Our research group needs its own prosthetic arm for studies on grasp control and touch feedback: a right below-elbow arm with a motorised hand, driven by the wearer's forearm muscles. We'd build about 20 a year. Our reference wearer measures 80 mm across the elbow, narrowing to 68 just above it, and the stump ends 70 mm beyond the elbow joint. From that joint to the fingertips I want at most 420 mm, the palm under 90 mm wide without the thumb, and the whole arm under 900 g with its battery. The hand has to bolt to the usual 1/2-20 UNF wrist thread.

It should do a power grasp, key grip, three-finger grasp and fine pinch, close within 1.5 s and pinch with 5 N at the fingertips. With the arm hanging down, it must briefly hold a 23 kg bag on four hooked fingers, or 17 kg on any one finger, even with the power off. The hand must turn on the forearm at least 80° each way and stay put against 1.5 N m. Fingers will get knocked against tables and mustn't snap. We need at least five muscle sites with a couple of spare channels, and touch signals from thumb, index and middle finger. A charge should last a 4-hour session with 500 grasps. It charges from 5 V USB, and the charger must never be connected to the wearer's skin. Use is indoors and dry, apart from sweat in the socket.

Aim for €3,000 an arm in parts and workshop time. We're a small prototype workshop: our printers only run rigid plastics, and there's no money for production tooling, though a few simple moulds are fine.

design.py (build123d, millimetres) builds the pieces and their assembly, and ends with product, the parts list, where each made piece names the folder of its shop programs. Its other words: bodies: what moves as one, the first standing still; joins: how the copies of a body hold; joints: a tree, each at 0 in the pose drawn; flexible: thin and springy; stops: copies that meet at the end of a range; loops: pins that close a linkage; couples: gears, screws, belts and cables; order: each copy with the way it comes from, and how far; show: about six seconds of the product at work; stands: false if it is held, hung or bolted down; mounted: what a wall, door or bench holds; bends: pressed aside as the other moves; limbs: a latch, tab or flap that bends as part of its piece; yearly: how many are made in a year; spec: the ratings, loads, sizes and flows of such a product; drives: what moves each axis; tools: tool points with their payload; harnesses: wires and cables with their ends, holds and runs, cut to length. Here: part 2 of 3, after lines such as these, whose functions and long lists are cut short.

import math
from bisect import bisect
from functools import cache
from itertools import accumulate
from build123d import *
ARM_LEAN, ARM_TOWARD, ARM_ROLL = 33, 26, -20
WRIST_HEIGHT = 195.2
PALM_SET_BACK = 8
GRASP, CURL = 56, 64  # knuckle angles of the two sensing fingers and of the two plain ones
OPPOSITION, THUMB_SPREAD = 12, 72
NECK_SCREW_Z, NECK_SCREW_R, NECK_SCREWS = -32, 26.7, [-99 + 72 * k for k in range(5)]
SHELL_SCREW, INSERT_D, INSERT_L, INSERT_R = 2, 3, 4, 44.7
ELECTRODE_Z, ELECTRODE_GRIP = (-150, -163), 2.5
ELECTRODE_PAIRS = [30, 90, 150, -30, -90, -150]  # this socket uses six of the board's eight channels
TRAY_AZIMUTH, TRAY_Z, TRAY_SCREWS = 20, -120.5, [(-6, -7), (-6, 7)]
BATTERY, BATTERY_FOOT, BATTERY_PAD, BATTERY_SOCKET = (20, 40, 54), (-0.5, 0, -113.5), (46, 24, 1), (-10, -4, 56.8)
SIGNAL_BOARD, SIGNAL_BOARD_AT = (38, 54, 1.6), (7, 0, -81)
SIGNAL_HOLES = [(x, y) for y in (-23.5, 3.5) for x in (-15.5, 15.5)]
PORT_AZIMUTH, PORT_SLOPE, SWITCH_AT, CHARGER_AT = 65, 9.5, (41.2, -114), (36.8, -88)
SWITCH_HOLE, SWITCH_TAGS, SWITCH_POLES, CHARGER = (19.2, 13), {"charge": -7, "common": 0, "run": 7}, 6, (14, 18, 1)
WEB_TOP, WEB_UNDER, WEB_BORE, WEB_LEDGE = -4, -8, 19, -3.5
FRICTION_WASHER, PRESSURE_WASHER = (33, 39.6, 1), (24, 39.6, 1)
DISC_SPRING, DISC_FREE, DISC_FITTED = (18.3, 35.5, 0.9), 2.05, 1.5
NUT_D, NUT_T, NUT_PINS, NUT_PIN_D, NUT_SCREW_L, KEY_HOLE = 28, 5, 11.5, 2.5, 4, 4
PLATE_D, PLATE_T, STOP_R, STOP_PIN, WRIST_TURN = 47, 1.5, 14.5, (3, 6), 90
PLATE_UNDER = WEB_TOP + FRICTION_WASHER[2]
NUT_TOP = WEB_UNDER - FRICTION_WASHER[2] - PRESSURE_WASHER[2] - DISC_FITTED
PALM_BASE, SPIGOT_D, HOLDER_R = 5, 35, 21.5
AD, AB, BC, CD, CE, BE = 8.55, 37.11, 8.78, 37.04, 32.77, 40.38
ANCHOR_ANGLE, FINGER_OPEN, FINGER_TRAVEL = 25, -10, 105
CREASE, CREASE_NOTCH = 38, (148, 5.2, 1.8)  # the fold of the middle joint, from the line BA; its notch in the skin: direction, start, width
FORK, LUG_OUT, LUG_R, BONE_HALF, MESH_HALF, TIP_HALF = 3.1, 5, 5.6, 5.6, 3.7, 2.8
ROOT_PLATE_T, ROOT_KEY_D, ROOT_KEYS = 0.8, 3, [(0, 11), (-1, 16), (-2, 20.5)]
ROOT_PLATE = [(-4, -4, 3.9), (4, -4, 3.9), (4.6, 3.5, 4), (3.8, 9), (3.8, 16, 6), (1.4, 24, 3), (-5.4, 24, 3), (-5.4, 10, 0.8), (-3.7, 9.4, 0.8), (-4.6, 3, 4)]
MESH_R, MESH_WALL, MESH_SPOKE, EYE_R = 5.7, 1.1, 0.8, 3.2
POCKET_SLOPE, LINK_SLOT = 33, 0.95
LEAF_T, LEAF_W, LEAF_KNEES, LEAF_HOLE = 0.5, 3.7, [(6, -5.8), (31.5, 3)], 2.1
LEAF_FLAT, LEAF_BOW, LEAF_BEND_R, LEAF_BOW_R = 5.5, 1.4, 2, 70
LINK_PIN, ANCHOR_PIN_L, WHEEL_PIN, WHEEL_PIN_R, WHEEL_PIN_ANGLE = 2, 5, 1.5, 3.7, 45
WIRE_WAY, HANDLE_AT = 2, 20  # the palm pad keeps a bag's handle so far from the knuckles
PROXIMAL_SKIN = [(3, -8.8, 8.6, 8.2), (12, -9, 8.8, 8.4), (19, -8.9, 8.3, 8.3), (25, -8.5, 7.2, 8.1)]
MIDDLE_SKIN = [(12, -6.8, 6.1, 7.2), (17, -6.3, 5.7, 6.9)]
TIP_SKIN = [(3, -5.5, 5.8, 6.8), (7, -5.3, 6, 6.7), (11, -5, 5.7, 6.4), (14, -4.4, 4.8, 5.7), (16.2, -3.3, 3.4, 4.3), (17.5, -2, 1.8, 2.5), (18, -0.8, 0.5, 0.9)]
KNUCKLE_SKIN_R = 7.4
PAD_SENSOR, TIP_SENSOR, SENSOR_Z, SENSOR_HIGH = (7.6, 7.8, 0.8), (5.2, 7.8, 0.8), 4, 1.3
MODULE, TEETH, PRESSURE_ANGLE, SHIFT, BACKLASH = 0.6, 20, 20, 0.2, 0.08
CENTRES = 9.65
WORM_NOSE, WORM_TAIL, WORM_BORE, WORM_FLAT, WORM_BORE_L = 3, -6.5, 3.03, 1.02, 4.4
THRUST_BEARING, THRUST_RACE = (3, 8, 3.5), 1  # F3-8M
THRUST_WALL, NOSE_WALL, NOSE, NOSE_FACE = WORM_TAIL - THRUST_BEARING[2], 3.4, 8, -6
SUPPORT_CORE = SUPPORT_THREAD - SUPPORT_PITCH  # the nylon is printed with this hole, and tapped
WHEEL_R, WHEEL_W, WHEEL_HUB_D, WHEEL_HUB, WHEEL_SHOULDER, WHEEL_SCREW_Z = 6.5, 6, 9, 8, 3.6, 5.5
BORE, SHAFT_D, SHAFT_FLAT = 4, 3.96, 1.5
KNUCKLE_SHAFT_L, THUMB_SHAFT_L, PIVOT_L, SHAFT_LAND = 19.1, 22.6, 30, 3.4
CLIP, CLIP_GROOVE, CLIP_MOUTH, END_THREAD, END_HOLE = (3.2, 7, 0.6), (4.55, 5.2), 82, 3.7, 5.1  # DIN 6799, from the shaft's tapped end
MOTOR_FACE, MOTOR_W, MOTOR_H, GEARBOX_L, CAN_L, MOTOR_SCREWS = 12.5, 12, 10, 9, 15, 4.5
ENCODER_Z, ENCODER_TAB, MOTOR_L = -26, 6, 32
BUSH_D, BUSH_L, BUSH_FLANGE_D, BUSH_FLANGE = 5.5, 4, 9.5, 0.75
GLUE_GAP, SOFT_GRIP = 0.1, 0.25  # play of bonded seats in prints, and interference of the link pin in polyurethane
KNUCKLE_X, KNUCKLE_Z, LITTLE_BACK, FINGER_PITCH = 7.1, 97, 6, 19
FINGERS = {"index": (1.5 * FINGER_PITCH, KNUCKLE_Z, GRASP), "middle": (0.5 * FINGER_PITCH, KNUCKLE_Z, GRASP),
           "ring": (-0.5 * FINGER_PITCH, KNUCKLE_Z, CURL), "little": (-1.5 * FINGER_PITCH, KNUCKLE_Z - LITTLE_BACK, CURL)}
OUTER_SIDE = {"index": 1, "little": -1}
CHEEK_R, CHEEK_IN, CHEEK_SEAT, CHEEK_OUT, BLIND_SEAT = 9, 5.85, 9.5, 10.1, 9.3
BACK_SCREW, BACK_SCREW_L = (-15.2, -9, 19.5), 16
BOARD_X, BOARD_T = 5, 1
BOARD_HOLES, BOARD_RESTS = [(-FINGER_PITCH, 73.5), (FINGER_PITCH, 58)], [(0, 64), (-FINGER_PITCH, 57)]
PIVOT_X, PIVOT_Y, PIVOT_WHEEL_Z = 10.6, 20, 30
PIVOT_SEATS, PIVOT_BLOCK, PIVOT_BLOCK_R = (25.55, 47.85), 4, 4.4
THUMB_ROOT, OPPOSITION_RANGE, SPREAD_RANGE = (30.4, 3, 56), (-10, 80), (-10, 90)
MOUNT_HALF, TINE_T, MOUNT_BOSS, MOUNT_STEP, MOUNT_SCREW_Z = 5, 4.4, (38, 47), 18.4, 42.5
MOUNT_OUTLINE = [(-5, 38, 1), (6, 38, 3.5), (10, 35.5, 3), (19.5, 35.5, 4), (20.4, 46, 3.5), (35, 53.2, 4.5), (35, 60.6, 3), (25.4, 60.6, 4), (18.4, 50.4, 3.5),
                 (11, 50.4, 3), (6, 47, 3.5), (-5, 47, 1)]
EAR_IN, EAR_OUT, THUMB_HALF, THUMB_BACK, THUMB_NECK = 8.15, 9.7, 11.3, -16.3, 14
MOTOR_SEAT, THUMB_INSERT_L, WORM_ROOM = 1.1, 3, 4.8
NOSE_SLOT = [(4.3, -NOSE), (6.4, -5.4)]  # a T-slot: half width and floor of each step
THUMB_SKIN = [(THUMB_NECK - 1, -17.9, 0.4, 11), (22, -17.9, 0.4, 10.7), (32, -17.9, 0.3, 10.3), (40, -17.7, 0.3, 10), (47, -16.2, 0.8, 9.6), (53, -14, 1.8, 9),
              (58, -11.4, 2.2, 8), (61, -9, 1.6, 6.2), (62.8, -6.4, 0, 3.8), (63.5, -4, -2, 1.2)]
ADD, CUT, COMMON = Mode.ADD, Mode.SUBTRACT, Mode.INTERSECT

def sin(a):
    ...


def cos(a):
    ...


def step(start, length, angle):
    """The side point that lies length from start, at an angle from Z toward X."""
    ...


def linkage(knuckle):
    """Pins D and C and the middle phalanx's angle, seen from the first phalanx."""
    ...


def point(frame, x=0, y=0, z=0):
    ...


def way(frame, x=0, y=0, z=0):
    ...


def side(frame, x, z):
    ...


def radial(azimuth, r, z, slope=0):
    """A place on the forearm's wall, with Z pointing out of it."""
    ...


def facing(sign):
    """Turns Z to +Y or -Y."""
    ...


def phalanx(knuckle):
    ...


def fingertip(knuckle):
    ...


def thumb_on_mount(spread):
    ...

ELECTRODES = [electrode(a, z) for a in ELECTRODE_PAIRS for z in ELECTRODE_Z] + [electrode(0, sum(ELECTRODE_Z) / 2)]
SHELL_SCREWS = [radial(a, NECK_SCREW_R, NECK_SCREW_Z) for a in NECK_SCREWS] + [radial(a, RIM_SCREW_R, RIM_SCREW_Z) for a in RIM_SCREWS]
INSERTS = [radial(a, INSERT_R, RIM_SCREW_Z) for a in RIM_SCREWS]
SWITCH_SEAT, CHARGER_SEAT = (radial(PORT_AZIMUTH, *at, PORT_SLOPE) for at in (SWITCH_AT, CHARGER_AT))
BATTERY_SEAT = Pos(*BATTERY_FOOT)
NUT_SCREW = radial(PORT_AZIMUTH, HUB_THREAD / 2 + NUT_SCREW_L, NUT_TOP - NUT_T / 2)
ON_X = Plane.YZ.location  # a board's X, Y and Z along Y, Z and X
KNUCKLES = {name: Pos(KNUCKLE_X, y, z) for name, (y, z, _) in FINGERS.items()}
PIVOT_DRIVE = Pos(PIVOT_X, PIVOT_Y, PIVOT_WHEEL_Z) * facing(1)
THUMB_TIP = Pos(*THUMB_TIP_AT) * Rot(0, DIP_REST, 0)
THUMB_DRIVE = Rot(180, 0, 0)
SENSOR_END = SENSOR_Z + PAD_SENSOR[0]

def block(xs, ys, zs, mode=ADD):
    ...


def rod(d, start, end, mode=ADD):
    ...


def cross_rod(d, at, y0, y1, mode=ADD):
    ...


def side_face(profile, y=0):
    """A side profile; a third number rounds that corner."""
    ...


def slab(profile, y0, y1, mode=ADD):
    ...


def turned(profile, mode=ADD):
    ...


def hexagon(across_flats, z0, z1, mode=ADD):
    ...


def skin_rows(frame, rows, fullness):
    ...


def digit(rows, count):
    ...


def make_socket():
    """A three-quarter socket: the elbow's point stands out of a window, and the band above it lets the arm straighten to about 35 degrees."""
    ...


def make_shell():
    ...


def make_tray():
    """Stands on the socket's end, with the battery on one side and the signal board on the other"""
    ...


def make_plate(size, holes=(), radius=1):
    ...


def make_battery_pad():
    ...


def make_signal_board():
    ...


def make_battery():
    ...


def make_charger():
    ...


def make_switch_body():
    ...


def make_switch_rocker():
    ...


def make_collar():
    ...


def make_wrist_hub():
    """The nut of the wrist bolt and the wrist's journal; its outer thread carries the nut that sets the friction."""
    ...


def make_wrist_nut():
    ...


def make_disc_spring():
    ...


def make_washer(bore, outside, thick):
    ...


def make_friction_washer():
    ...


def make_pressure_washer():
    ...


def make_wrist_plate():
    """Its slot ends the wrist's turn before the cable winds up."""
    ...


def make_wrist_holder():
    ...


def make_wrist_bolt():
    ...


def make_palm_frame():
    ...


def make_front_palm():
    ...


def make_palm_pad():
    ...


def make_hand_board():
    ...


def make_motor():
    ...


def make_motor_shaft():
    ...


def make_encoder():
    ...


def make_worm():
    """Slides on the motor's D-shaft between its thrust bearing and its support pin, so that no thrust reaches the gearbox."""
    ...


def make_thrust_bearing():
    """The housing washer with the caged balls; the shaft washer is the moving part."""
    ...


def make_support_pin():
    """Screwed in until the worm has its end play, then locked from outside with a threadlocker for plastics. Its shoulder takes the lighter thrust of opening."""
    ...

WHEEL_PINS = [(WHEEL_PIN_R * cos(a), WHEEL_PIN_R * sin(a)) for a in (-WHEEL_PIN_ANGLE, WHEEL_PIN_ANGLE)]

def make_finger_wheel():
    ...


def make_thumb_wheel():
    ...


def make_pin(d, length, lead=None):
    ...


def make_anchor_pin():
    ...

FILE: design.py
def make_knuckle_shaft():
    """The two outer shafts hold their cheek between an end screw and an E-clip, and shut the inner two in. The M2.5 thread also draws them out."""
    blank = make_pin(SHAFT_D, KNUCKLE_SHAFT_L, 0.3)
    with BuildPart() as shaft:
        add(blank)
        with Locations((0, 0, KNUCKLE_SHAFT_L)):
            turned([(0, 0), (1.25, 0), (1.25, -END_THREAD), (1.025, -END_THREAD), (1.025, 0.6 - END_HOLE), (0, -END_HOLE)], CUT)
            turned([(CLIP[0] / 2, -CLIP_GROOVE[0]), (3, -CLIP_GROOVE[0]), (3, -CLIP_GROOVE[1]), (CLIP[0] / 2, -CLIP_GROOVE[1])], CUT)
    return shaft.part


def make_clip():
    blank = make_washer(*CLIP)
    with BuildPart() as clip:
        add(blank)
        block((0, 4), (-1.35, 1.35), (0, CLIP[2]), CUT)
    return clip.part


def flatted_shaft(length):
    blank = make_pin(SHAFT_D, length, 0.3)
    with BuildPart() as shaft:
        add(blank)
        block((SHAFT_FLAT, 3), (-3, 3), (SHAFT_LAND + (length - THUMB_SHAFT_L) / 2, (length + THUMB_SHAFT_L) / 2 - SHAFT_LAND), CUT)
    return shaft.part


def make_thumb_shaft():
    return flatted_shaft(THUMB_SHAFT_L)


def make_opposition_pivot():
    return flatted_shaft(PIVOT_L)


def make_bush():
    r, end = BUSH_D / 2, BUSH_FLANGE - BUSH_L
    with BuildPart() as bush:
        turned([(BORE / 2, end), (r - 0.3, end), (r, end + 0.5), (r, 0), (BUSH_FLANGE_D / 2, 0), (BUSH_FLANGE_D / 2, BUSH_FLANGE, 0.15), (BORE / 2, BUSH_FLANGE)])
    return bush.part


# ---------------------------------------------------------------- Fingers

def link_room(knuckle):
    """The fork's gap, the link's slanting way through the first phalanx, and the slot at pin C."""
    c = linkage(knuckle)[1]
    back, front = (0.4, 33), (1.2, 11.5)
    with BuildPart() as room:
        slab([back, step(back, 70, 180 + POCKET_SLOPE), step((9, 3), 60, 180 + POCKET_SLOPE), (9, 3), (4, 6.6), (1.2, 6.9), front, step(front, 21, POCKET_SLOPE),
              (c[0] - 1, c[1] - EYE_R - 1.2), (3.6, 31.6)], -FORK, FORK)
        slab([back, (3.4, 36.4), (4.8, 38.6), (c[0] + 2.8, c[1] + 4.2), (c[0] + 2.8, c[1] - 6), front], -LINK_SLOT, LINK_SLOT)
    return room.part


def sensor_room():
    """Two sensor boards at right angles and their solder joints, as the silicone closes round them."""
    half = PAD_SENSOR[1] / 2
    with BuildPart() as room:
        block((0, PAD_SENSOR[2] + SENSOR_HIGH), (-half, half), (SENSOR_Z, SENSOR_END))
        block((-TIP_SENSOR[0] / 2, TIP_SENSOR[0] / 2), (-half, half), (SENSOR_END, SENSOR_END + TIP_SENSOR[2] + SENSOR_HIGH))
        block((0, 2.4), (-half, half), (-3, SENSOR_Z + 1.5))
    return room.part


def wire_line(knuckle):
    """The sensor wires run along the bone's side and cross the flexure at its centre."""
    return [(6, 0), (6, 11), (0, 24), (0, AB), side(fingertip(knuckle), 1.2, 0)]


def wire_room(knuckle, floor):
    with BuildPart() as room:
        with BuildSketch(Plane.XZ.offset(floor)):
            with BuildLine():
                FilletPolyline(*wire_line(knuckle), radius=4)
                offset(amount=WIRE_WAY / 2, side=Side.BOTH)
            make_face()
            with Locations((0, AB)):
                Circle(3.6)
        extrude(amount=BONE_HALF - floor)
    return room.part


def bone_blank(knuckle):
    c, middle, tip = linkage(knuckle)[1], phalanx(knuckle), fingertip(knuckle)
    heel = [side(Rot(0, -FINGER_OPEN, 0), x, NOSE) for x in (-11, NOSE_FACE + 0.2)]
    rows = [(3, -7.2, 7.6), (12, -7.4, 7.6), (20, -7.3, 6.6), (27, -6.8, 3), (31, -6.2, 1.2)]
    with BuildPart() as bone:
        for z, back, front in rows:
            with BuildSketch(Plane.XY.offset(z)), Locations(((back + front) / 2, 0)):
                RectangleRounded(front - back, 2 * BONE_HALF, 2.4)
        loft(ruled=True)
        slab([(-9, 0), *heel, (-3.6, 5.4), (4.4, 5.4), (9, 8), (9, 0)], -8, 8, CUT)
        cross_rod(2 * LUG_R, (0, 0), -LUG_OUT, LUG_OUT)
        slab([(-5.5, 0.9), heel[1], (-3.6, 10), (4.8, 10), (5.5, 0.5)], -LUG_OUT, LUG_OUT)
        # Middle joint: a short inner strip through B, an outer bow, and a spoke between them
        with BuildSketch(Plane.XZ):
            with Locations((0, AB)):
                Circle(MESH_R)
                Circle(MESH_R - MESH_WALL, mode=CUT)
            Polygon((0, AB), (0, AB - 12), (14, AB - 12), side(middle, 0, 12), align=None, mode=CUT)
            for end, wall in (((-0.3, 30), MESH_WALL), (side(middle, 0, 7), MESH_WALL), (step((0, AB), MESH_R - 0.6, -75), MESH_SPOKE)):
                SlotCenterPoint((end[0] / 2, (end[1] + AB) / 2), end, wall)
            Polygon((-5.8, 30), (0, 30), (0, 32.2), (-4.4, 34), align=None)
            Polygon(*(side(middle, *p) for p in ((-3.3, 4.4), (1.6, 4.8), (4.3, 8), (4.3, 11.5), (-3.3, 11.5))), align=None)
            with Locations(c):
                Circle(EYE_R)
        extrude(amount=MESH_HALF, both=True)
        slab([side(middle, -3.3, 11), side(middle, 3.8, 11), side(middle, 3.6, 18.5), side(tip, 0, -3), side(tip, 0, SENSOR_END), side(tip, -2.6, SENSOR_END), side(tip, -3, 0)], -TIP_HALF, TIP_HALF)
    return bone.part


def make_root_plate():
    """One lies in each side of a bone's fork. The wheel's pins drive them, and they spread the torque along the first phalanx"""
    with BuildPart() as plate:
        extrude(side_face(ROOT_PLATE).rotate(Axis.X, -90), ROOT_PLATE_T, (0, 0, 1))
        for d, places in ((BORE, [(0, 0)]), (WHEEL_PIN, [at[::-1] for at in WHEEL_PINS]), (ROOT_KEY_D, ROOT_KEYS)):
            with Locations(*places):
                rod(d, (0, 0, 0), (0, 0, ROOT_PLATE_T), CUT)
    return plate.part


ROOT_PLATES = [Pos(0, y, 0) * facing(-1) for y in (-FORK, FORK + ROOT_PLATE_T)]


def finger_bone(knuckle, sensing):
    """One piece of polyurethane."""
    blank, cuts = bone_blank(knuckle), [link_room(knuckle), *([wire_room(knuckle, FORK + ROOT_PLATE_T)] if sensing else [])]
    plate = make_root_plate()
    with BuildPart() as bone, Locations(Rot(0, CREASE, 0)):
        add(blank)
        add(cuts, mode=CUT)
        add([plate.moved(place) for place in ROOT_PLATES], mode=CUT)
        cross_rod(BORE, (0, 0), -8, 8, CUT)
        cross_rod(LINK_PIN - SOFT_GRIP, linkage(knuckle)[1], -8, 8, CUT)
        for z, x in WHEEL_PINS:
            cross_rod(WHEEL_PIN, (x, z), -8, 8, CUT)
    return bone.part


def finger_form(knuckle):
    """The outside of the skin, which stops short of the knuckle's cheeks."""
    _, c, bend = linkage(knuckle)
    middle = phalanx(knuckle)
    fold = [((-7.9, 32), (5.7, 28.8), 7.8), (step((0, AB), KNUCKLE_SKIN_R, -85), (4.9, 30.4), 7.7), (step((0, AB), KNUCKLE_SKIN_R, bend / 2 - 90), (5, 31.3), 7.6),
            (step((0, AB), KNUCKLE_SKIN_R, bend - 95), side(middle, 6.2, 5), 7.5), (side(middle, -7.2, 5.5), side(middle, 6.3, 7.8), 7.4)]
    rows = [*skin_rows(Pos(), PROXIMAL_SKIN, 2.7), *((*back, *front, half, 2.7) for back, front, half in fold),
            *skin_rows(middle, MIDDLE_SKIN, 2.7), *skin_rows(fingertip(knuckle), TIP_SKIN, 2.5)]
    with BuildPart() as form:
        add(digit(rows, 30))
        with Locations(Pos(c[0], 0, c[1]) * facing(1)):  # swelling over the link's eye
            turned([(0, -5.6), (EYE_R + 1, -5.6, 2), (EYE_R + 1, 5.6, 2), (0, 5.6)])
        with BuildPart(mode=CUT):
            cross_rod(2 * CHEEK_R + 1, (0, 0), -10, 10)
            block((-12, 0), (-10, 10), (0, CHEEK_R + 1))
            angle, start, wide = CREASE_NOTCH
            with BuildSketch(Plane.XZ):
                SlotCenterPoint(step((0, AB), start + 5, angle), step((0, AB), start, angle), wide)
            extrude(amount=10, both=True)
    return form.part


def skin_cores(knuckle, sensing):
    """What lies in the mould when a finger's skin is cast: the bone, and its sensors and wires. The silicone fills the mesh's cells."""
    return [bone_blank(knuckle), *([sensor_room().moved(fingertip(knuckle)), wire_room(knuckle, TIP_HALF)] if sensing else [])]


def finger_skin(knuckle, sensing):
    form, cuts = finger_form(knuckle), [*skin_cores(knuckle, sensing), link_room(knuckle)]
    with BuildPart() as skin, Locations(Rot(0, CREASE, 0)):
        add(form)
        for cut in cuts:
            add(cut, mode=CUT)
        cross_rod(LINK_PIN + 0.1, linkage(knuckle)[1], -10, 10, CUT)
    return skin.part


def make_sensing_bone():
    return finger_bone(GRASP, True)


def make_plain_bone():
    return finger_bone(CURL, False)


def make_sensing_skin():
    return finger_skin(GRASP, True)


def make_plain_skin():
    return finger_skin(CURL, False)


def leaf_outline(stretch=0):
    """The link from D to C, cranked to pass the worm wheel and the flexure."""
    with BuildSketch() as outline:
        with BuildLine():
            FilletPolyline((0, 0), LEAF_KNEES[0], (LEAF_KNEES[1][0] + stretch, LEAF_KNEES[1][1]), (CD + stretch, 0), radius=5)
            offset(amount=LEAF_W / 2, side=Side.BOTH)
        make_face()
        with Locations((0, 0), (CD + stretch, 0)):
            Circle(LEAF_HOLE / 2, mode=CUT)
    return outline.sketch


def make_flat_leaf():
    outline = leaf_outline()
    with BuildPart() as leaf:
        extrude(outline, LEAF_T / 2, both=True)
    return leaf.part


def bowed_leaf(sign):
    outline = leaf_outline()
    with BuildPart() as leaf:
        extrude(outline, 3, both=True)
        line = [(-3, 0, 0), (LEAF_FLAT, 0, LEAF_BEND_R + LEAF_T / 2), (CD / 2, LEAF_BOW, -LEAF_BOW_R), (CD - LEAF_FLAT, 0, LEAF_BEND_R + LEAF_T / 2), (CD + 3, 0, 0)]
        faces = [[(x, sign * (z + t), abs(r - t))[:3 if r else 2] for x, z, r in line] for t in (LEAF_T / 2, -LEAF_T / 2)]
        slab(faces[0] + faces[1][::-1], -10, 10, COMMON)
    return leaf.part


def make_inner_leaf():
    return bowed_leaf(1)


def make_outer_leaf():
    return bowed_leaf(-1)


def make_pad_sensor():
    return make_plate(PAD_SENSOR, radius=0.5)


def make_tip_sensor():
    return make_plate(TIP_SENSOR, radius=0.5)


# ---------------------------------------------------------------- Thumb

def make_thumb_mount():
    x, _, z = THUMB_ROOT
    tine = TINE_T / 2 - MOUNT_HALF
    with BuildPart() as mount:
        slab(MOUNT_OUTLINE, -MOUNT_HALF, MOUNT_HALF)
        block((MOUNT_STEP, 40), (TINE_T - MOUNT_HALF, MOUNT_HALF), (30, 65), CUT)
        rod(BORE, (0, 0, MOUNT_BOSS[0]), (0, 0, MOUNT_BOSS[1]), CUT)
        cross_rod(BORE, (x, z), -MOUNT_HALF, MOUNT_HALF, CUT)
        cross_rod(3, (0, MOUNT_SCREW_Z), 0, MOUNT_HALF, CUT)
        rod(3, (x, tine, z), (x, tine, z + 6), CUT)
    return mount.part


def thumb_lug(end):
    return [(THUMB_BACK, end), (THUMB_BACK, -NOSE, 3.8), (NOSE_FACE, -NOSE), (5.6, -5.6, 5.6), (5.6, 5, 5), (-4.4, 5.6, 1.5), (-4.4, end)]


def carrier_form():
    """Holds the worm at both ends. Spread wide, its nose wall lands on the mount's edge, the thumb's stop and home."""
    seat, spread = MOTOR_FACE - MOTOR_SEAT, thumb_on_mount(SPREAD_RANGE[1]).inverse()
    with BuildPart() as form:
        slab(thumb_lug(MOTOR_FACE), -EAR_OUT, EAR_OUT)
        block((-CENTRES - WORM_ROOM, 8), (-EAR_IN, EAR_IN), (-NOSE_WALL, -THRUST_WALL), CUT)
        block((NOSE_FACE, 8), (-EAR_IN, EAR_IN), (-NOSE - 1, 0), CUT)
        slab([*(side(spread, x, z) for x, z, _ in MOUNT_OUTLINE[4:6]), (0, -10)], WHEEL_SHOULDER - 0.2, EAR_IN, CUT)
        rod(SUPPORT_CORE, (-CENTRES, 0, 0), (-CENTRES, 0, -NOSE), CUT)
        rod(3.4, (-CENTRES, 0, 0), (-CENTRES, 0, MOTOR_FACE), CUT)
        rod(4.2, (-CENTRES, 0, MOTOR_FACE - 1), (-CENTRES, 0, MOTOR_FACE), CUT)
        for s in (-1, 1):
            slab([(THUMB_BACK + 1, -2.4), (2.4 - CENTRES, -2.4, 2.35), (2.4 - CENTRES, 2.4, 2.35), (THUMB_BACK + 1, 2.4)], s * 6.4, s * EAR_IN)
            rod(3.5, (-CENTRES, s * MOTOR_SCREWS, 5), (-CENTRES, s * MOTOR_SCREWS, seat), CUT)
            rod(1.8, (-CENTRES, s * MOTOR_SCREWS, seat), (-CENTRES, s * MOTOR_SCREWS, MOTOR_FACE), CUT)
        cross_rod(INSERT_D, (-CENTRES, 0), -EAR_OUT, EAR_OUT, CUT)
        cross_rod(BORE, (0, 0), -EAR_OUT, EAR_OUT, CUT)
    return form.part


def nose_slot(play):
    with BuildPart() as slot:
        for half, floor in NOSE_SLOT:
            block((play - CENTRES - WORM_ROOM, NOSE_FACE), (play - half, half - play), (-NOSE_WALL, floor))
    return slot.part


def make_thumb_carrier():
    """The motor is screwed on first; the thrust bearing and the worm then go in through the nose's slot."""
    form, slot = carrier_form(), nose_slot(0)
    with BuildPart() as carrier:
        add(form)
        add(slot, mode=CUT)
        for s in (-1, 1):  # ways for the driver
            rod(2.2, (-CENTRES, s * MOTOR_SCREWS, 0), (-CENTRES, s * MOTOR_SCREWS, -NOSE), CUT)
    return carrier.part


def make_thumb_nose():
    """The worm presses it into its slot. It is bonded while the support pin lines it up"""
    form, slot = carrier_form(), nose_slot(GLUE_GAP)
    with BuildPart() as nose:
        add(form)
        add(slot, mode=COMMON)
    return nose.part


def motor_room():
    """The dummy that keeps the room for the thumb's motor, encoder and wires."""
    with BuildPart() as room:
        block((-CENTRES - MOTOR_H / 2 - 0.1, -3.4), (-MOTOR_W / 2 - 0.15, MOTOR_W / 2 + 0.15), (MOTOR_FACE - 1, MOTOR_FACE + MOTOR_L + 0.7))
        block((-4.6, -1), (-4.6, 4.6), (MOTOR_FACE - 1, MOTOR_FACE + MOTOR_L + 0.7))
    return room.part


def thumb_blank():
    with BuildPart() as bone:
        for z, back, front, half in ((THUMB_NECK - 1, THUMB_BACK, -8.6, 7.8), (40, THUMB_BACK + 0.2, -8.6, 7.6), (47, -14.8, -8.8, 6.4), (56.5, -9.2, -5.6, 3)):
            with BuildSketch(Plane.XY.offset(z)) as row:
                with Locations(((back + front) / 2, 0)):
                    Rectangle(front - back, 2 * half)
                fillet(row.vertices().group_by(Axis.X)[0], 2.2)
        loft(ruled=True)
        with Locations(THUMB_TIP):
            block((-2.6, 0), (-TIP_HALF, TIP_HALF), (0, SENSOR_END))
            block((0, 8), (-9, 9), (0, 20), CUT)
            block((-8, 8), (-9, 9), (SENSOR_END, 20), CUT)
        slab(thumb_lug(THUMB_NECK), -THUMB_HALF, THUMB_HALF)
    return bone.part


def make_thumb_bone():
    """Polyurethane; its slim tip is the elastic end joint."""
    blank, room = thumb_blank(), motor_room()
    with BuildPart() as bone:
        add(blank)
        add(room, mode=CUT)
        block((-20, 10), (-EAR_OUT, EAR_OUT), (-10, MOTOR_FACE), CUT)
        cross_rod(BORE + 0.2, (0, 0), -THUMB_HALF, THUMB_HALF, CUT)
        cross_rod(2.4, (-CENTRES, 0), -THUMB_HALF, THUMB_HALF, CUT)
    return bone.part


def thumb_form():
    with BuildPart() as form:
        add(digit(skin_rows(Pos(), THUMB_SKIN[:5], 3.2) + skin_rows(Pos(), THUMB_SKIN[5:], 2.6), 22))
        block((-20, 10), (-15, 15), (0, THUMB_NECK), CUT)
    return form.part


def thumb_cores():
    sensors = sensor_room()
    with BuildPart() as wires:
        add(sensors.moved(THUMB_TIP))
        slab([(-1, 44), (-1, 45.2), (-5.2, 50.4), (-9, 50.4), (-9.4, 44)], -PAD_SENSOR[1] / 2, PAD_SENSOR[1] / 2)
    return [thumb_blank(), wires.part]


def make_thumb_skin():
    form, cuts = thumb_form(), [*thumb_cores(), motor_room()]
    with BuildPart() as skin:
        add(form)
        for cut in cuts:
            add(cut, mode=CUT)
    return skin.part


# ---------------------------------------------------------------- Fasteners

def make_screw(d, length, head_d, head_h, kind):
    r, head = d / 2, head_d / 2
    tip = [(r, 1.7 - length), (0.2, -length)] if kind == "tapping" else [(r, 0.12 * d - length), (r - 0.12 * d, -length)]
    top = 0 if kind in ("countersunk", "set") else head_h
    crown = {"countersunk": [(head, 0), (r, -head_h)], "set": [(r, 0)]}.get(kind, [(0.5 * head, top), (0.85 * head, 0.7 * top), (head, 0.3 * top), (head, 0), (r, 0)])
    with BuildPart() as screw:
        turned([(0, top), *crown, *tip, (0, -length)])
        if kind in ("tapping", "pan"):
            block((-0.45 * head, 0.45 * head), (-0.1 * d, 0.1 * d), (top, 0.3 * top), CUT)
            block((-0.1 * d, 0.1 * d), (-0.45 * head, 0.45 * head), (top, 0.3 * top), CUT)
        else:
            hexagon(min(1.5, 0.65 * d), top - 1.1, top, CUT)
    return screw.part


def make_insert(length):
    with BuildPart() as insert:
        turned([(SHELL_SCREW / 2, 0), (INSERT_D / 2, 0), (INSERT_D / 2, -length), (SHELL_SCREW / 2, -length)])
    return insert.part


def make_electrode():
    with BuildPart() as rivet:
        turned([(0, 2.4), (3.5, 2.4, 2.3), (3.5, 0), (2, 0), (2, -ELECTRODE_GRIP), (3.5, -ELECTRODE_GRIP), (3.5, -ELECTRODE_GRIP - 2.4, 2.3), (0, -ELECTRODE_GRIP - 2.4)])
    return rivet.part


# ---------------------------------------------------------------- Places

ARM = Pos(0, 0, WRIST_HEIGHT) * Rot(0, ARM_LEAN, 0) * Rot(ARM_TOWARD, 0, 0) * Rot(0, 0, ARM_ROLL)
TRAY = ARM * Rot(0, 0, TRAY_AZIMUTH)
SIGNAL = TRAY * Pos(*SIGNAL_BOARD_AT) * ON_X
HAND = ARM * Rot(0, -PALM_SET_BACK, 0)
BOARD = HAND * Pos(BOARD_X, 0, 0) * ON_X
FINGER = {name: HAND * KNUCKLES[name] * Rot(0, angle, 0) for name, (_, _, angle) in FINGERS.items()}
BONE = {name: frame * Rot(0, -CREASE, 0) for name, frame in FINGER.items()}
MOUNT = HAND * Pos(PIVOT_X, PIVOT_Y, 0) * Rot(0, 0, OPPOSITION)
THUMB = MOUNT * thumb_on_mount(THUMB_SPREAD)
THUMB_WHEELS = [MOUNT * Pos(0, 0, PIVOT_WHEEL_Z) * Rot(0, 0, 90), MOUNT * Pos(*THUMB_ROOT) * Rot(0, -90, 0) * facing(1)]
# Each drive: its wheel's centre, the wheel's angle, and which way up the motor lies
DRIVES = [*((HAND * KNUCKLES[name], angle, 0) for name, (_, _, angle) in FINGERS.items()), (HAND * PIVOT_DRIVE, -OPPOSITION, 180), (THUMB * THUMB_DRIVE, -THUMB_SPREAD, 180)]
MOTORS = [frame * Pos(-CENTRES, 0, -MOTOR_FACE) * Rot(0, 0, roll) for frame, _, roll in DRIVES]
WORMS = [frame * Pos(-CENTRES, 0, 0) * Rot(0, 0, 180 - TEETH * angle) for frame, angle, _ in DRIVES]
TIPS = [FINGER["index"] * fingertip(GRASP), FINGER["middle"] * fingertip(GRASP), THUMB * THUMB_TIP]


def link_place(name):
    d, c, _ = linkage(FINGERS[name][2])
    return FINGER[name] * Pos(d[0], 0, d[1]) * Rot(0, math.degrees(math.atan2(c[0] - d[0], c[1] - d[1])) - 90, 0) * facing(1)


def shaft_end(name):
    """The tapped end of a knuckle shaft, Z pointing out. Three of them lie end to end, with 0.1 of play each."""
    before = 0 if name in OUTER_SIDE else list(FINGERS).index(name)
    out = CHEEK_SEAT + BUSH_FLANGE + 0.1 - before * (KNUCKLE_SHAFT_L + 0.1 - FINGER_PITCH)
    return HAND * KNUCKLES[name] * Rot(0, CLIP_MOUTH, 0) * facing(OUTER_SIDE.get(name, 1)) * Pos(0, 0, out)


def knuckle_bush(name, s):
    outer = OUTER_SIDE.get(name) == s
    return HAND * KNUCKLES[name] * Pos(0, s * (CHEEK_SEAT if outer else CHEEK_IN), 0) * facing(s if outer else -s)


LINKS = [link_place(name) for name in FINGERS]
FINGER_WHEELS = [frame * Rot(0, -90, 0) * facing(1) for frame in FINGER.values()]
BUSHES = [*(knuckle_bush(name, s) for name in FINGERS for s in (-1, 1)), MOUNT * Pos(0, 0, PIVOT_SEATS[0]), MOUNT * Pos(0, 0, PIVOT_SEATS[1]) * Rot(180, 0, 0)]
SET_SCREWS = [place * Rot(0, 90, 0) * Pos(0, 0, 3) for place in (
    THUMB_WHEELS[0] * Pos(SHAFT_FLAT, 0, WHEEL_SCREW_Z), THUMB_WHEELS[0] * Pos(SHAFT_FLAT, 0, MOUNT_SCREW_Z - PIVOT_WHEEL_Z),
    THUMB_WHEELS[1] * Pos(SHAFT_FLAT, 0, WHEEL_SCREW_Z), THUMB_WHEELS[1] * Pos(SHAFT_FLAT, 0, -WHEEL_SHOULDER - TINE_T / 2))]
BOARD_SCREWS = [*(BOARD * Pos(*at, BOARD_T) for at in BOARD_HOLES), *(SIGNAL * Pos(*at, SIGNAL_BOARD[2]) for at in SIGNAL_HOLES), *(TRAY * Pos(*at, TRAY_Z + 2) for at in TRAY_SCREWS)]

if __name__ == "__main__":
    motor, motor_shaft, encoder, worm, bush = make_motor(), make_motor_shaft(), make_encoder(), make_worm(), make_bush()
    finger_wheel, thumb_wheel, knuckle_shaft = make_finger_wheel(), make_thumb_wheel(), make_knuckle_shaft()
    sensing_bone, plain_bone, sensing_skin, plain_skin = make_sensing_bone(), make_plain_bone(), make_sensing_skin(), make_plain_skin()
    flat_leaf, inner_leaf, outer_leaf, pad_sensor, tip_sensor = make_flat_leaf(), make_inner_leaf(), make_outer_leaf(), make_pad_sensor(), make_tip_sensor()
    insert, thumb_insert = make_insert(INSERT_L), make_insert(THUMB_INSERT_L)
    rivet, wrist_pin, support_pin, friction_washer = make_electrode(), make_pin(*STOP_PIN), make_support_pin(), make_friction_washer()
    thrust_bearing, thrust_race, root_plate, clip = make_thrust_bearing(), make_washer(*THRUST_BEARING[:2], THRUST_RACE), make_root_plate(), make_clip()
    wheel_pin, anchor_pin, link_pin = make_pin(WHEEL_PIN, 2 * LUG_OUT), make_anchor_pin(), make_pin(LINK_PIN, 10)
    shell_screw, end_screw, set_screw = make_screw(SHELL_SCREW, 6, 4.48, 1.24, "countersunk"), make_screw(2.5, 3, 4.7, 1.4, "button"), make_screw(3, 3, 3, 0, "set")
    motor_screw, thumb_screw, board_screw = make_screw(1.6, 2.5, 3.2, 1.3, "pan"), make_screw(2, 5, 4, 1.6, "pan"), make_screw(2.2, 6.5, 4.2, 1.8, "tapping")
    assembly = Compound(children=[
        ARM * make_socket(),  # Socket-1
        *[ARM * place * rivet for place in ELECTRODES],  # Electrode
        *[ARM * place * insert for place in INSERTS],  # Insert
        TRAY * make_tray(),  # Tray-1
        TRAY * BATTERY_SEAT * Pos(0, 0, BATTERY[2] / 2) * Rot(0, 90, 0) * make_battery_pad(),  # Battery pad-1
        TRAY * BATTERY_SEAT * make_battery(),  # Battery-1
        SIGNAL * make_signal_board(),  # Signal board-1
        ARM * make_shell(),  # Shell-1
        *[ARM * place * shell_screw for place in SHELL_SCREWS],  # Shell screw
        ARM * SWITCH_SEAT * make_switch_body(),  # Switch-1
        ARM * SWITCH_SEAT * make_switch_rocker(),  # Switch rocker-1
        ARM * CHARGER_SEAT * make_charger(),  # Charger-1
        ARM * make_collar(),  # Collar-1
        ARM * make_wrist_hub(),  # Wrist hub-1
        *[ARM * Pos(0, 0, z) * friction_washer for z in (WEB_TOP, WEB_UNDER - FRICTION_WASHER[2])],  # Friction washer
        ARM * Pos(0, 0, NUT_TOP + DISC_FITTED) * make_pressure_washer(),  # Pressure washer-1
        ARM * Pos(0, 0, NUT_TOP) * make_disc_spring(),  # Disc spring-1
        ARM * Rot(0, 0, PORT_AZIMUTH) * Pos(0, 0, NUT_TOP - NUT_T) * make_wrist_nut(),  # Wrist nut-1
        ARM * NUT_SCREW * make_screw(3, NUT_SCREW_L, 3, 0, "set"),  # Nut screw-1
        ARM * Pos(0, 0, PLATE_UNDER) * make_wrist_plate(),  # Wrist plate-1
        ARM * Pos(STOP_R, 0, WEB_UNDER + 0.2) * wrist_pin,  # Wrist pin-1
        ARM * Pos(-STOP_R, 0, PLATE_UNDER + 0.2) * wrist_pin,  # Wrist pin-2
        ARM * make_wrist_holder(),  # Wrist holder-1
        ARM * Pos(0, 0, PALM_BASE) * make_wrist_bolt(),  # Wrist bolt-1
        HAND * make_palm_frame(),  # Palm frame-1
        HAND * make_front_palm(),  # Front palm-1
        HAND * make_palm_pad(),  # Palm pad-1
        HAND * Pos(*BACK_SCREW) * Rot(0, -90, 0) * make_screw(2.2, BACK_SCREW_L, 4.2, 1.8, "tapping"),  # Palm screw-1
        BOARD * make_hand_board(),  # Hand board-1
        *[place * board_screw for place in BOARD_SCREWS],  # Board screw
        *[place * motor for place in MOTORS],  # Motor
        *[place * encoder for place in MOTORS],  # Encoder

        *[place * Pos(0, 0, -MOTOR_FACE) * motor_shaft for place in WORMS],  # Motor shaft
        *[place * worm for place in WORMS],  # Worm
        *[place * set_screw for place in SET_SCREWS],  # Set screw
        *[place * Pos(0, 0, THRUST_WALL) * thrust_bearing for place in WORMS],  # Thrust bearing
        *[place * Pos(0, 0, WORM_TAIL - THRUST_RACE) * thrust_race for place in WORMS],  # Thrust race
        *[place * support_pin for place in WORMS],  # Support pin
        *[place * bush for place in BUSHES],  # Bush
        *[place * finger_wheel for place in FINGER_WHEELS],  # Finger wheel
        *[place * Pos(*at, -LUG_OUT) * wheel_pin for place in FINGER_WHEELS for at in WHEEL_PINS],  # Wheel pin
        *[shaft_end(name) * Pos(0, 0, -KNUCKLE_SHAFT_L) * knuckle_shaft for name in FINGERS],  # Knuckle shaft
        *[shaft_end(name) * end_screw for name in OUTER_SIDE],  # Knuckle screw
        *[shaft_end(name) * Pos(0, 0, -CLIP_GROOVE[0] - CLIP[2]) * clip for name in OUTER_SIDE],  # Knuckle clip
        *[frame * place * root_plate for frame in FINGER.values() for place in ROOT_PLATES],  # Root plate
        *[BONE[name] * sensing_bone for name in ("index", "middle")],  # Sensing bone
        *[BONE[name] * plain_bone for name in ("ring", "little")],  # Plain bone
        BONE["index"] * sensing_skin,  # Index skin-1
        BONE["middle"] * sensing_skin,  # Middle skin-1
        *[BONE[name] * plain_skin for name in ("ring", "little")],  # Plain skin
        *[place * flat_leaf for place in LINKS],  # Flat leaf
        *[place * Pos(0, 0, LEAF_T) * inner_leaf for place in LINKS],  # Inner leaf
        *[place * Pos(0, 0, -LEAF_T) * outer_leaf for place in LINKS],  # Outer leaf
        *[place * Pos(0, 0, -2.5) * anchor_pin for place in LINKS],  # Anchor pin
        *[place * Pos(CD, 0, -5) * link_pin for place in LINKS],  # Link pin
        *[tip * Pos(0, 0, SENSOR_Z + PAD_SENSOR[0] / 2) * Rot(0, 90, 0) * pad_sensor for tip in TIPS],  # Pad sensor
        *[tip * Pos(0, 0, SENSOR_END) * tip_sensor for tip in TIPS],  # Tip sensor
        MOUNT * make_thumb_mount(),  # Thumb mount-1
        *[place * thumb_wheel for place in THUMB_WHEELS],  # Thumb wheel
        MOUNT * Pos(0, 0, (sum(PIVOT_SEATS) - PIVOT_L) / 2) * Rot(0, 0, 90) * make_opposition_pivot(),  # Opposition pivot-1
        THUMB_WHEELS[1] * Pos(0, 0, -THUMB_SHAFT_L / 2) * make_thumb_shaft(),  # Thumb shaft-1
        THUMB * make_thumb_carrier(),  # Thumb carrier-1
        THUMB * make_thumb_nose(),  # Thumb nose-1
        *[THUMB * Pos(-CENTRES, s * MOTOR_SCREWS, MOTOR_FACE - MOTOR_SEAT) * Rot(180, 0, 0) * motor_screw for s in (-1, 1)],  # Motor screw
        *[THUMB * Pos(-CENTRES, s * EAR_OUT, 0) * facing(s) * thumb_insert for s in (-1, 1)],  # Thumb insert
        THUMB * make_thumb_bone(),  # Thumb bone-1
        THUMB * make_thumb_skin(),  # Thumb skin-1
        *[THUMB * Pos(-CENTRES, s * THUMB_HALF, 0) * facing(s) * thumb_screw for s in (-1, 1)],  # Thumb screw
    ])


# ---------------------------------------------------------------- Mechanism

def copies(piece, first, last=None):
    return [f"{piece}-{k}" for k in range(first, (last or first) + 1)]


def put(names, frame=None, direction=None, travel=25):
    return {"put": [names] if isinstance(names, str) else names, **({"from": way(frame, *direction), "travel": travel} if frame else {})}


def moves(frame, *shifts):
    return [[math.hypot(*shift) * v for v in way(frame, *shift)] for shift in shifts]


def hinge(name, on, frame, axis, **more):
    return {"name": name, "type": "hinge", "on": on, "moves": name, "at": point(frame), "axis": way(frame, *axis), **more}


X, Y, Z, BACK, ULNAR, DOWN = (1, 0, 0), (0, 1, 0), (0, 0, 1), (-1, 0, 0), (0, -1, 0), (0, 0, -1)
BONES = ["Sensing bone-1", "Sensing bone-2", "Plain bone-1", "Plain bone-2"]
SKINS = ["Index skin-1", "Middle skin-1", "Plain skin-1", "Plain skin-2"]
AXES = [*FINGERS, "opposition", "thumb"]

bodies = {
    "forearm": ["Socket-1"],
    "switch": ["Switch rocker-1"],
    "wrist": ["Palm frame-1", "Front palm-1", "Palm pad-1", "Palm screw-1", "Hand board-1", "Wrist hub-1", "Wrist plate-1", "Wrist pin-2", "Wrist holder-1", "Wrist bolt-1",
              "Pressure washer-1", "Disc spring-1", "Wrist nut-1", "Nut screw-1", *copies("Knuckle shaft", 1, 4), *copies("Knuckle screw", 1, 2), *copies("Knuckle clip", 1, 2),
              *copies("Board screw", 1, 2), *copies("Motor", 1, 5), *copies("Encoder", 1, 5), *copies("Thrust bearing", 1, 5), *copies("Support pin", 1, 5),
              *copies("Bush", 1, 10), *copies("Anchor pin", 1, 4)],
    "opposition": ["Thumb mount-1", "Opposition pivot-1", "Thumb shaft-1", *copies("Thumb wheel", 1, 2), *copies("Set screw", 1, 4)],
    "thumb": ["Thumb carrier-1", "Thumb bone-1", "Thumb skin-1", "Motor-6", "Encoder-6", "Pad sensor-3", "Tip sensor-3", *copies("Motor screw", 1, 2), *copies("Thumb screw", 1, 2),
              *copies("Thumb insert", 1, 2), "Thumb nose-1", "Thrust bearing-6", "Support pin-6"],
}
joints = [
    hinge("switch", "forearm", ARM * SWITCH_SEAT, Y, range=[0, 20]),
    hinge("wrist", "forearm", ARM * Pos(0, 0, (WEB_TOP + WEB_UNDER) / 2), Z, range=[-WRIST_TURN, WRIST_TURN], holds_by=["Friction washer-2", "Pressure washer-1"]),
    hinge("opposition", "wrist", THUMB_WHEELS[0], Z, range=[end - OPPOSITION for end in OPPOSITION_RANGE]),
    hinge("thumb", "opposition", THUMB, Y, range=[THUMB_SPREAD - end for end in SPREAD_RANGE[::-1]]),
]
# At power-up each drive opens at a fifth of its torque until its encoder stands still on the stop, and counts from there
stops = [*({"joint": "wrist", "at": s * WRIST_TURN, "between": ["Wrist plate-1", "Wrist pin-1"]} for s in (-1, 1)),
         {"joint": "opposition", "at": OPPOSITION_RANGE[1] - OPPOSITION, "between": ["Thumb mount-1", "Palm frame-1"]},
         {"joint": "thumb", "at": THUMB_SPREAD - SPREAD_RANGE[1], "between": ["Thumb carrier-1", "Thumb mount-1"]}]
# Set screws, knuckle screws, support pins and the wrist hub have threadlocker, which is not listed
joins = [
    *([name, "Socket-1", "glue"] for name in copies("Insert", 1, len(INSERTS))),  # bonded, as resin does not melt
    *([name, "Socket-1", "glue"] for name in copies("Electrode", 1, len(ELECTRODES))),  # bedded in epoxy, which keeps sweat from the boards
    ["Battery pad-1", "Tray-1", "glue"], ["Battery-1", "Battery pad-1", "glue"],  # self-adhesive foam that peels off
    ["Switch-1", "Shell-1", "snap"], ["Charger-1", "Shell-1", "glue"], ["Wrist pin-1", "Collar-1", "press"],
    ["Front palm-1", "Palm frame-1", "snap"], ["Palm pad-1", "Front palm-1", "overmould"],
    *([name, "Palm frame-1", "press"] for name in copies("Bush", 1, 10)),  # sold oversize and drawn as pressed; their flanges are shut in
    *([name, "Palm frame-1", "press"] for name in copies("Anchor pin", 1, 4)),
    ["Wrist pin-2", "Palm frame-1", "glue"], ["Thumb nose-1", "Thumb carrier-1", "glue"],
    *([name, "Palm frame-1", "snap"] for name in copies("Motor", 1, 5)),
    *([f"Encoder-{k}", f"Motor-{k}", "solder"] for k in range(1, 7)),
    *([name, "Thumb carrier-1", "press"] for name in copies("Thumb insert", 1, 2)),  # knurled and set with heat
    ["Thumb skin-1", "Thumb bone-1", "overmould"],
]
for k, bone in enumerate([*BONES[:2], "Thumb bone-1"], 1):
    joins += [[f"Pad sensor-{k}", bone, "glue"], [f"Tip sensor-{k}", f"Pad sensor-{k}", "solder"]]

limbs, loops, couples, drives, finger_groups, finger_steps = [], [], [], [], [], {}
for k, (name, (_, _, angle)) in enumerate(FINGERS.items(), 1):
    bone, skin, frame, link = BONES[k - 1], SKINS[k - 1], FINGER[name], LINKS[k - 1]
    sensors = [f"Pad sensor-{k}", f"Tip sensor-{k}"] if angle == GRASP else []
    plates, outer = copies("Root plate", 2 * k - 1, 2 * k), list(OUTER_SIDE).index(name) + 1 if name in OUTER_SIDE else None
    pins, leaves, outward = copies("Wheel pin", 2 * k - 1, 2 * k), [f"Flat leaf-{k}", f"Inner leaf-{k}", f"Outer leaf-{k}"], (0, OUTER_SIDE.get(name, 1), 0)
    bodies[name] = [bone, skin, f"Finger wheel-{k}", f"Link pin-{k}", *plates, *pins, *sensors]
    bodies[f"{name} link"] = leaves
    joints += [hinge(name, "wrist", frame, Y, range=[FINGER_OPEN - angle, FINGER_OPEN + FINGER_TRAVEL - angle]), hinge(f"{name} link", "wrist", link, Z)]
    stops.append({"joint": name, "at": FINGER_OPEN - angle, "between": [bone, "Palm frame-1"]})
    joins += [[skin, bone, "overmould"], *([bone, plate, "overmould"] for plate in plates), [f"Link pin-{k}", bone, "press"], *([pin, f"Finger wheel-{k}", "press"] for pin in pins)]
    # Bone and skin bend together at B. About a fixed B the link curls them through 110 degrees
    bend = {"box": [[AB * sin(CREASE), -12, -20], [90, 12, 60]], "at": point(frame, 0, 0, AB), "axis": way(frame, *Y),
            "range": [round(linkage(FINGER_OPEN + t)[2] - linkage(angle)[2] + more, 1) for t, more in ((0, -0.2), (FINGER_TRAVEL, 0.2))]}
    limbs += [{"name": f"{name} middle joint", "of": bone, "with": [f"Link pin-{k}", *sensors], **bend}, {"name": f"{name} skin fold", "of": skin, **bend}]
    loops += [{"between": pair, "at": point(link, CD), "axis": way(frame, *Y)} for pair in ([f"{name} link", f"{name} middle joint"], [f"{name} middle joint", f"{name} skin fold"])]
    finger_groups += [
        {"group": f"{name} link", "steps": [put(leaves[0]), put(leaves[1], link, Z), put(leaves[2], link, DOWN)]},
        {"group": name, "steps": [put(plates), put(bone, frame, Z, 60), *(put(board, TIPS[k - 1], d) for board, d in zip(sensors, (X, Z))), put(skin, frame, X, 70),
                                  put(f"@{name} link", frame, (-sin(POCKET_SLOPE), 0, -cos(POCKET_SLOPE)), 50), put(f"Link pin-{k}", frame, Y),
                                  put(f"Finger wheel-{k}", frame, DOWN), put(pins, frame, Y)]}]
    finger_steps[name] = [put(f"@{name}", HAND, X, 40), put([f"Knuckle shaft-{k}", f"Anchor pin-{k}"], HAND, outward, 65)]
    if outer:
        finger_steps[name] += [put(f"Knuckle clip-{outer}", shaft_end(name), BACK), put(f"Knuckle screw-{outer}", HAND, outward)]

# 0.16 N m at stall and 330 rpm at the gearmotor, through a greased 20:1 worm of 30% efficiency: 7 to 15 N at a fingertip
for k, name in enumerate(AXES, 1):
    wheel = f"Finger wheel-{k}" if name in FINGERS else f"Thumb wheel-{k - 4}"
    bodies[f"{name} worm"] = [f"Motor shaft-{k}", f"Worm-{k}", f"Thrust race-{k}"]
    joints.append(hinge(f"{name} worm", "thumb" if name == "thumb" else "wrist", MOTORS[k - 1], Z))
    couples.append({"follows": f"{name} worm", "drive": name, "ratio": TEETH if name == "opposition" else -TEETH, "between": [f"Worm-{k}", wheel]})
    drives.append({"joint": name, "by": [f"Motor-{k}", f"Motor shaft-{k}"], "rated": 0.24, "peak": 0.95, "speed": 100, "brake": True})

bush_steps = [{"put": [f"Bush-{k}"], "path": moves(place, (0, 0, BUSH_L)) + moves(HAND, (30, 0, 0))} for k, place in enumerate(BUSHES, 1)]
order = [
    *({"group": f"drive {k}", "steps": [put([f"Motor-{k}", f"Motor shaft-{k}"]), put(f"Encoder-{k}", MOTORS[k - 1], DOWN),
                                        put([f"Thrust bearing-{k}", f"Thrust race-{k}"], MOTORS[k - 1], Z), put(f"Worm-{k}", MOTORS[k - 1], Z)]} for k in range(1, 6)),
    *finger_groups,
    {"group": "thumb cover", "steps": [put("Thumb bone-1"), put("Pad sensor-3", TIPS[2], X), put("Tip sensor-3", TIPS[2], Z), put("Thumb skin-1", THUMB, Z, 60)]},
    {"group": "carrier", "steps": [put("Thumb carrier-1"), put("Thumb insert-1", THUMB, ULNAR), put("Thumb insert-2", THUMB, Y)]},
    {"group": "thumb", "steps": [put(["Motor-6", "Motor shaft-6"]), put("Encoder-6", THUMB, Z), put("@carrier", THUMB, DOWN),
                                 {"put": copies("Motor screw", 1, 2), "path": moves(THUMB, (0, 0, -5), (20, 0, 0))},
                                 put(["Thrust bearing-6", "Thrust race-6"], THUMB, DOWN), put("Worm-6", THUMB, DOWN),
                                 put("Thumb nose-1", THUMB, X), put("Support pin-6", THUMB, DOWN), put("@thumb cover", THUMB, Z, 60),
                                 put("Thumb screw-1", THUMB, ULNAR), put("Thumb screw-2", THUMB, Y)]},
    {"group": "front palm", "steps": [put("Front palm-1"), put("Palm pad-1", HAND, X, 40)]},
    {"group": "collar", "steps": [put("Collar-1"), put("Wrist pin-1", ARM, Z)]},
    {"group": "hand", "steps": [
        put("Palm frame-1"),
        *bush_steps[:8], *(put(f"@drive {k}", HAND, X, 35) for k in range(1, 6)), *bush_steps[8:],
        put(copies("Support pin", 1, 4), HAND, Z), put("Support pin-5", HAND, Y),
        *finger_steps["ring"], *finger_steps["middle"], *finger_steps["index"],
        put("Thumb wheel-1", HAND, X), put("Thumb mount-1", MOUNT, X), put("Opposition pivot-1", HAND, DOWN, 70),
        *(put(f"Set screw-{k}", SET_SCREWS[k - 1], Z) for k in (1, 2)),
        put("Wrist bolt-1", ARM, X, 40),
        {"put": ["Hand board-1"], "path": moves(HAND, (5, 0, 0), (0, -75, 0))}, put(copies("Board screw", 1, 2), HAND, X, 12),
        {"put": ["@front palm"], "turn": {"at": point(HAND, KNUCKLE_X, 0, KNUCKLE_Z - 7), "axis": way(HAND, *ULNAR), "angle": 28}, "path": moves(HAND, (13.5, 0, 7), (0, -85, 0))},
        put("Palm screw-1", HAND, BACK),
        put("Thumb wheel-2", MOUNT, Y), put("@thumb", THUMB, (-1, 0, 0.2), 30), put("Thumb shaft-1", MOUNT, Y, 30),
        *(put(f"Set screw-{k}", SET_SCREWS[k - 1], Z, 10) for k in (3, 4)),
        *finger_steps["little"],
        put("Wrist pin-2", ARM, DOWN), put("Wrist holder-1", ARM, DOWN), put("Wrist plate-1", ARM, DOWN), put("Wrist hub-1", ARM, DOWN),
        put("Friction washer-1", ARM, DOWN), put("@collar", ARM, DOWN),
        *(put(name, ARM, DOWN, 35) for name in ("Friction washer-2", "Pressure washer-1", "Disc spring-1", "Wrist nut-1")), put("Nut screw-1", ARM * NUT_SCREW, Z)]},
    {"group": "shell", "steps": [put("Shell-1"), put(["Switch-1", "Switch rocker-1"], ARM * SWITCH_SEAT, Z),
                                 {"put": ["Charger-1"], "path": [[25 * v for v in way(ARM * CHARGER_SEAT, *DOWN)], [100 * v for v in way(ARM, *DOWN)]]}]},
    put("Socket-1"),
    *(put(f"Electrode-{k}", ARM * place, Z) for k, place in enumerate(ELECTRODES, 1)),
    *(put(f"Insert-{k}", ARM * place, Z) for k, place in enumerate(INSERTS, 1)),
    put("Tray-1", ARM, Z), put(copies("Board screw", 7, 8), ARM, Z, 75),
    put("Signal board-1", TRAY, X), put(copies("Board screw", 3, 6), TRAY, X),
    put("Battery pad-1", TRAY * BATTERY_SEAT, BACK), put("Battery-1", TRAY * BATTERY_SEAT, BACK),
    put("@shell", ARM, Z, 145),
    *(put(f"Shell screw-{k}", ARM * place, Z) for k, place in enumerate(SHELL_SCREWS, 1) if k > len(NECK_SCREWS)),
    put("@hand", ARM, Z),
    *(put(f"Shell screw-{k}", ARM * place, Z) for k, place in enumerate(SHELL_SCREWS[:len(NECK_SCREWS)], 1)),
]


def grasp(index, middle, ring, little, opposition, spread, seconds=1.2, wrist=0):
    knuckles = {name: angle - FINGERS[name][2] for name, angle in zip(FINGERS, (index, middle, ring, little))}
    return {"move": {**knuckles, "opposition": opposition - OPPOSITION, "thumb": THUMB_SPREAD - spread, "wrist": wrist}, "seconds": seconds}


# ---------------------------------------------------------------- Wiring

WRIST_NETS = ["VBAT", "GND", "DATA"]
MOTOR_PADS = [1, 1, 2, 2, 3, 4, 5, 6]  # the encoder's pad for each contact of the plug; two contacts share each motor pole
ELECTRODE_NETS = ["BODY", *(f"EMG{k}{pole}" for k in range(8, 0, -1) for pole in "NP")]
SENSOR_NETS, SENSOR_ROWS = ["+3V3", "GND", "SDA", "PAD", "TIP"], [1.25 * k - 2.68 for k in range(5)]


def motor_nets(k):
    return [(f"M{k}A", f"M{k}B", "+3V3", f"Q{k}A", f"Q{k}B", "GND")[pad - 1] for pad in MOTOR_PADS]


def touch_nets(k):
    return [*SENSOR_NETS[:3], f"PAD{k}", f"TIP{k}"]


def soldered(copy, frame, at, out, **more):
    return {"on": copy, "by": "solder", "at": point(frame, *at), "out": way(frame, *out), "row": way(frame, *Y), **more}


def held(by, copy, frame, at, along):
    return {"by": by, "on": copy, "at": point(frame, *at), "along": way(frame, *along)}


def via(frame, *points):
    return [point(frame, *p) for p in points]


def hand_socket(number):
    return {"board": "Hand board-1", "ref": f"J{number}", "keyed": "numbered plugs, and like sockets lie in the fingers' order"}


def motor_wires(k, colours=("red", "black", "blue", "yellow", "white", "green"), kind="PTFE"):
    return [[net, f"board.{pin}", f"motor.{pad}", f"AWG{30 if pad < 3 else 32} {colours[pad - 1]} {kind}", 0.23 if pad < 3 else 0.01]
            for pin, (net, pad) in enumerate(zip(motor_nets(k), MOTOR_PADS), 1)]


def touch_wires(k, first=1, colours=("red", "black", "green", "yellow", "blue"), kind="PTFE"):
    return [[a if a == b else f"{a}>{b}", f"board.{first + n}", f"sensor.{n + 1}", f"AWG32 {colour} {kind}", 0.01]
            for n, (a, b, colour) in enumerate(zip(touch_nets(k), SENSOR_NETS, colours))]


def dressed(*run):
    return {"via": list(run), "dressed": True}


def motor_lead(k, length, *points):
    return {"name": f"{AXES[k - 1].capitalize()} motor lead", "after": "Wrist bolt-1",  # soldered on before the motor is seated
            "runs": [["motor", length, *via(HAND, *points), "board"]], "wires": motor_wires(k),
            "ends": {"board": hand_socket(k), "motor": soldered(f"Encoder-{k}", MOTORS[k - 1], (-4.95, 0, ENCODER_Z - 1), DOWN, pitch=1.2)}}


def touch_lead(k, name, *slack):
    """Tacked along the bone and cast into the skin; the slack for the knuckle lies over the hand board."""
    frame, bone, y = FINGER[name], BONES[k - 1], -(MESH_HALF + BONE_HALF) / 2
    return {"name": f"{name.capitalize()} touch lead", "after": "Board screw-1", "wires": touch_wires(k),  # only plugged then
            "ends": {"board": hand_socket(6 + k), "sensor": {"board": f"Pad sensor-{k}", "ref": "J1", "out": way(TIPS[k - 1], *DOWN)}},
            "holds": {"root": held("glue", bone, frame, (6, y, 9.5), DOWN), "flexure": held("glue", bone, frame, (0, y, 30), DOWN)},
            "runs": [["sensor", 34, point(TIPS[k - 1], 1.3, -3.7, -1), point(frame, 0.8, y, AB - 0.6), "flexure"], dressed("flexure", 0, point(frame, 3, y, 18), "root"),
                     ["root", 60, *via(HAND * KNUCKLES[name], (6.2, y + 0.4, -3), (2, y, -12)), *via(HAND, *slack), "board"]]}


def electrode_leads():
    """Twisted together and taped round the socket's dome on both sides of the ground rivet."""
    ring_r, ring_z = 28.2, -138.2
    ends = {"board": {"board": "Signal board-1", "ref": "J4"}, "body": soldered(f"Electrode-{len(ELECTRODES)}", ARM * ELECTRODES[-1], (-3, 0, 1.5), BACK)}
    holds = {f"tape {a}": held("tape", "Socket-1", TRAY * Rot(0, 0, a - math.copysign(16, a)), (ring_r, 0, ring_z), Y) for a in ELECTRODE_PAIRS}
    holds["stem"] = held("tape", "Socket-1", TRAY, (17.8, 0, -127.2), (0.85, 0, -0.53))
    runs, wires = [["board", 23, "stem", 32, "body"]], [["BODY", "board.1", "body.1", "AWG32 green PTFE", 0.001]]
    for n, a in enumerate(ELECTRODE_PAIRS):
        runs.append({"via": [*(("stem", 19) if abs(a) == ELECTRODE_PAIRS[0] else (f"tape {ELECTRODE_PAIRS[n - 1]}", 31)), f"tape {a}"], "cover": "twisted"})
        for k, pole, colour, length in ((2 * n + 1, "P", "red", 14), (2 * n + 2, "N", "white", 33)):
            net = f"EMG{n + 1}{pole}"
            ends[net] = soldered(f"Electrode-{k}", ARM * ELECTRODES[k - 1] * Rot(0, 0, math.copysign(50, -a) * (pole == "N")), (-3, 0, 1.5), BACK)
            runs.append([f"tape {a}", length, net])
            wires.append([net, f"board.{ELECTRODE_NETS.index(net) + 1}", f"{net}.1", f"AWG32 {colour} PTFE", 0.001])
    return {"name": "Electrode leads", "after": "Board screw-3", "ends": ends, "holds": holds, "runs": runs, "wires": wires}


def shell_lead():
    """The switch lays both poles of the battery either to the boards or to the charger, so that no charging lead ever reaches the electrodes."""
    seat = ARM * SWITCH_SEAT
    tags = {f"{name}{pole}": point(seat, x, s * SWITCH_POLES / 2, -17) for name, x in SWITCH_TAGS.items() for pole, s in (("1", 1), ("2", -1))}
    tape = lambda azimuth, r, z: held("tape", "Shell-1", TRAY * radial(azimuth, r, z, PORT_SLOPE), (0, 0, 0), BACK)
    circuits = [("cells", "common", ("CELLS+", "CELLS-"), 20, 4), ("board", "run", ("BAT", "GND"), 20, 4), ("charger", "charge", ("CHARGE+", "CHARGE-"), 22, 0.5)]
    return {"name": "Shell lead", "after": "Charger-1",
            "ends": {"switch": soldered("Switch-1", seat, (0, 0, -17), (-0.3, -0.5, -1), pins=tags),
                     "charger": soldered("Charger-1", ARM * CHARGER_SEAT, (-5, 0, -6.2), (-1, 0, -0.6), pitch=4),
                     "cells": soldered("Battery-1", TRAY * BATTERY_SEAT, BATTERY_SOCKET, Y, by="XT30", row=way(TRAY, *X), after="@shell"),
                     "board": {"board": "Signal board-1", "ref": "J1", "after": "@shell"}},
            "holds": {"low": tape(10, 31.8, -92), "high": tape(25, 27.4, -64)},
            "runs": [["switch", 37, "low", 31, "high", 46, *via(TRAY, (19, 10, -42), (14, 10, -40)), "board"], ["low", 44, *via(TRAY, (24, 7, -76), (17, 14, -74)), "charger"],
                     ["high", 65, *via(TRAY, (17, 17, -50), (2, 23, -52), (-9, 17, -56)), "cells"]],
            "wires": [[net, f"{end}.{pole}", f"switch.{tag}{pole}", f"AWG{gauge} {colour} silicone", amps]
                      for end, tag, nets, gauge, amps in circuits for pole, (net, colour) in enumerate(zip(nets, ("red", "black")), 1)]}
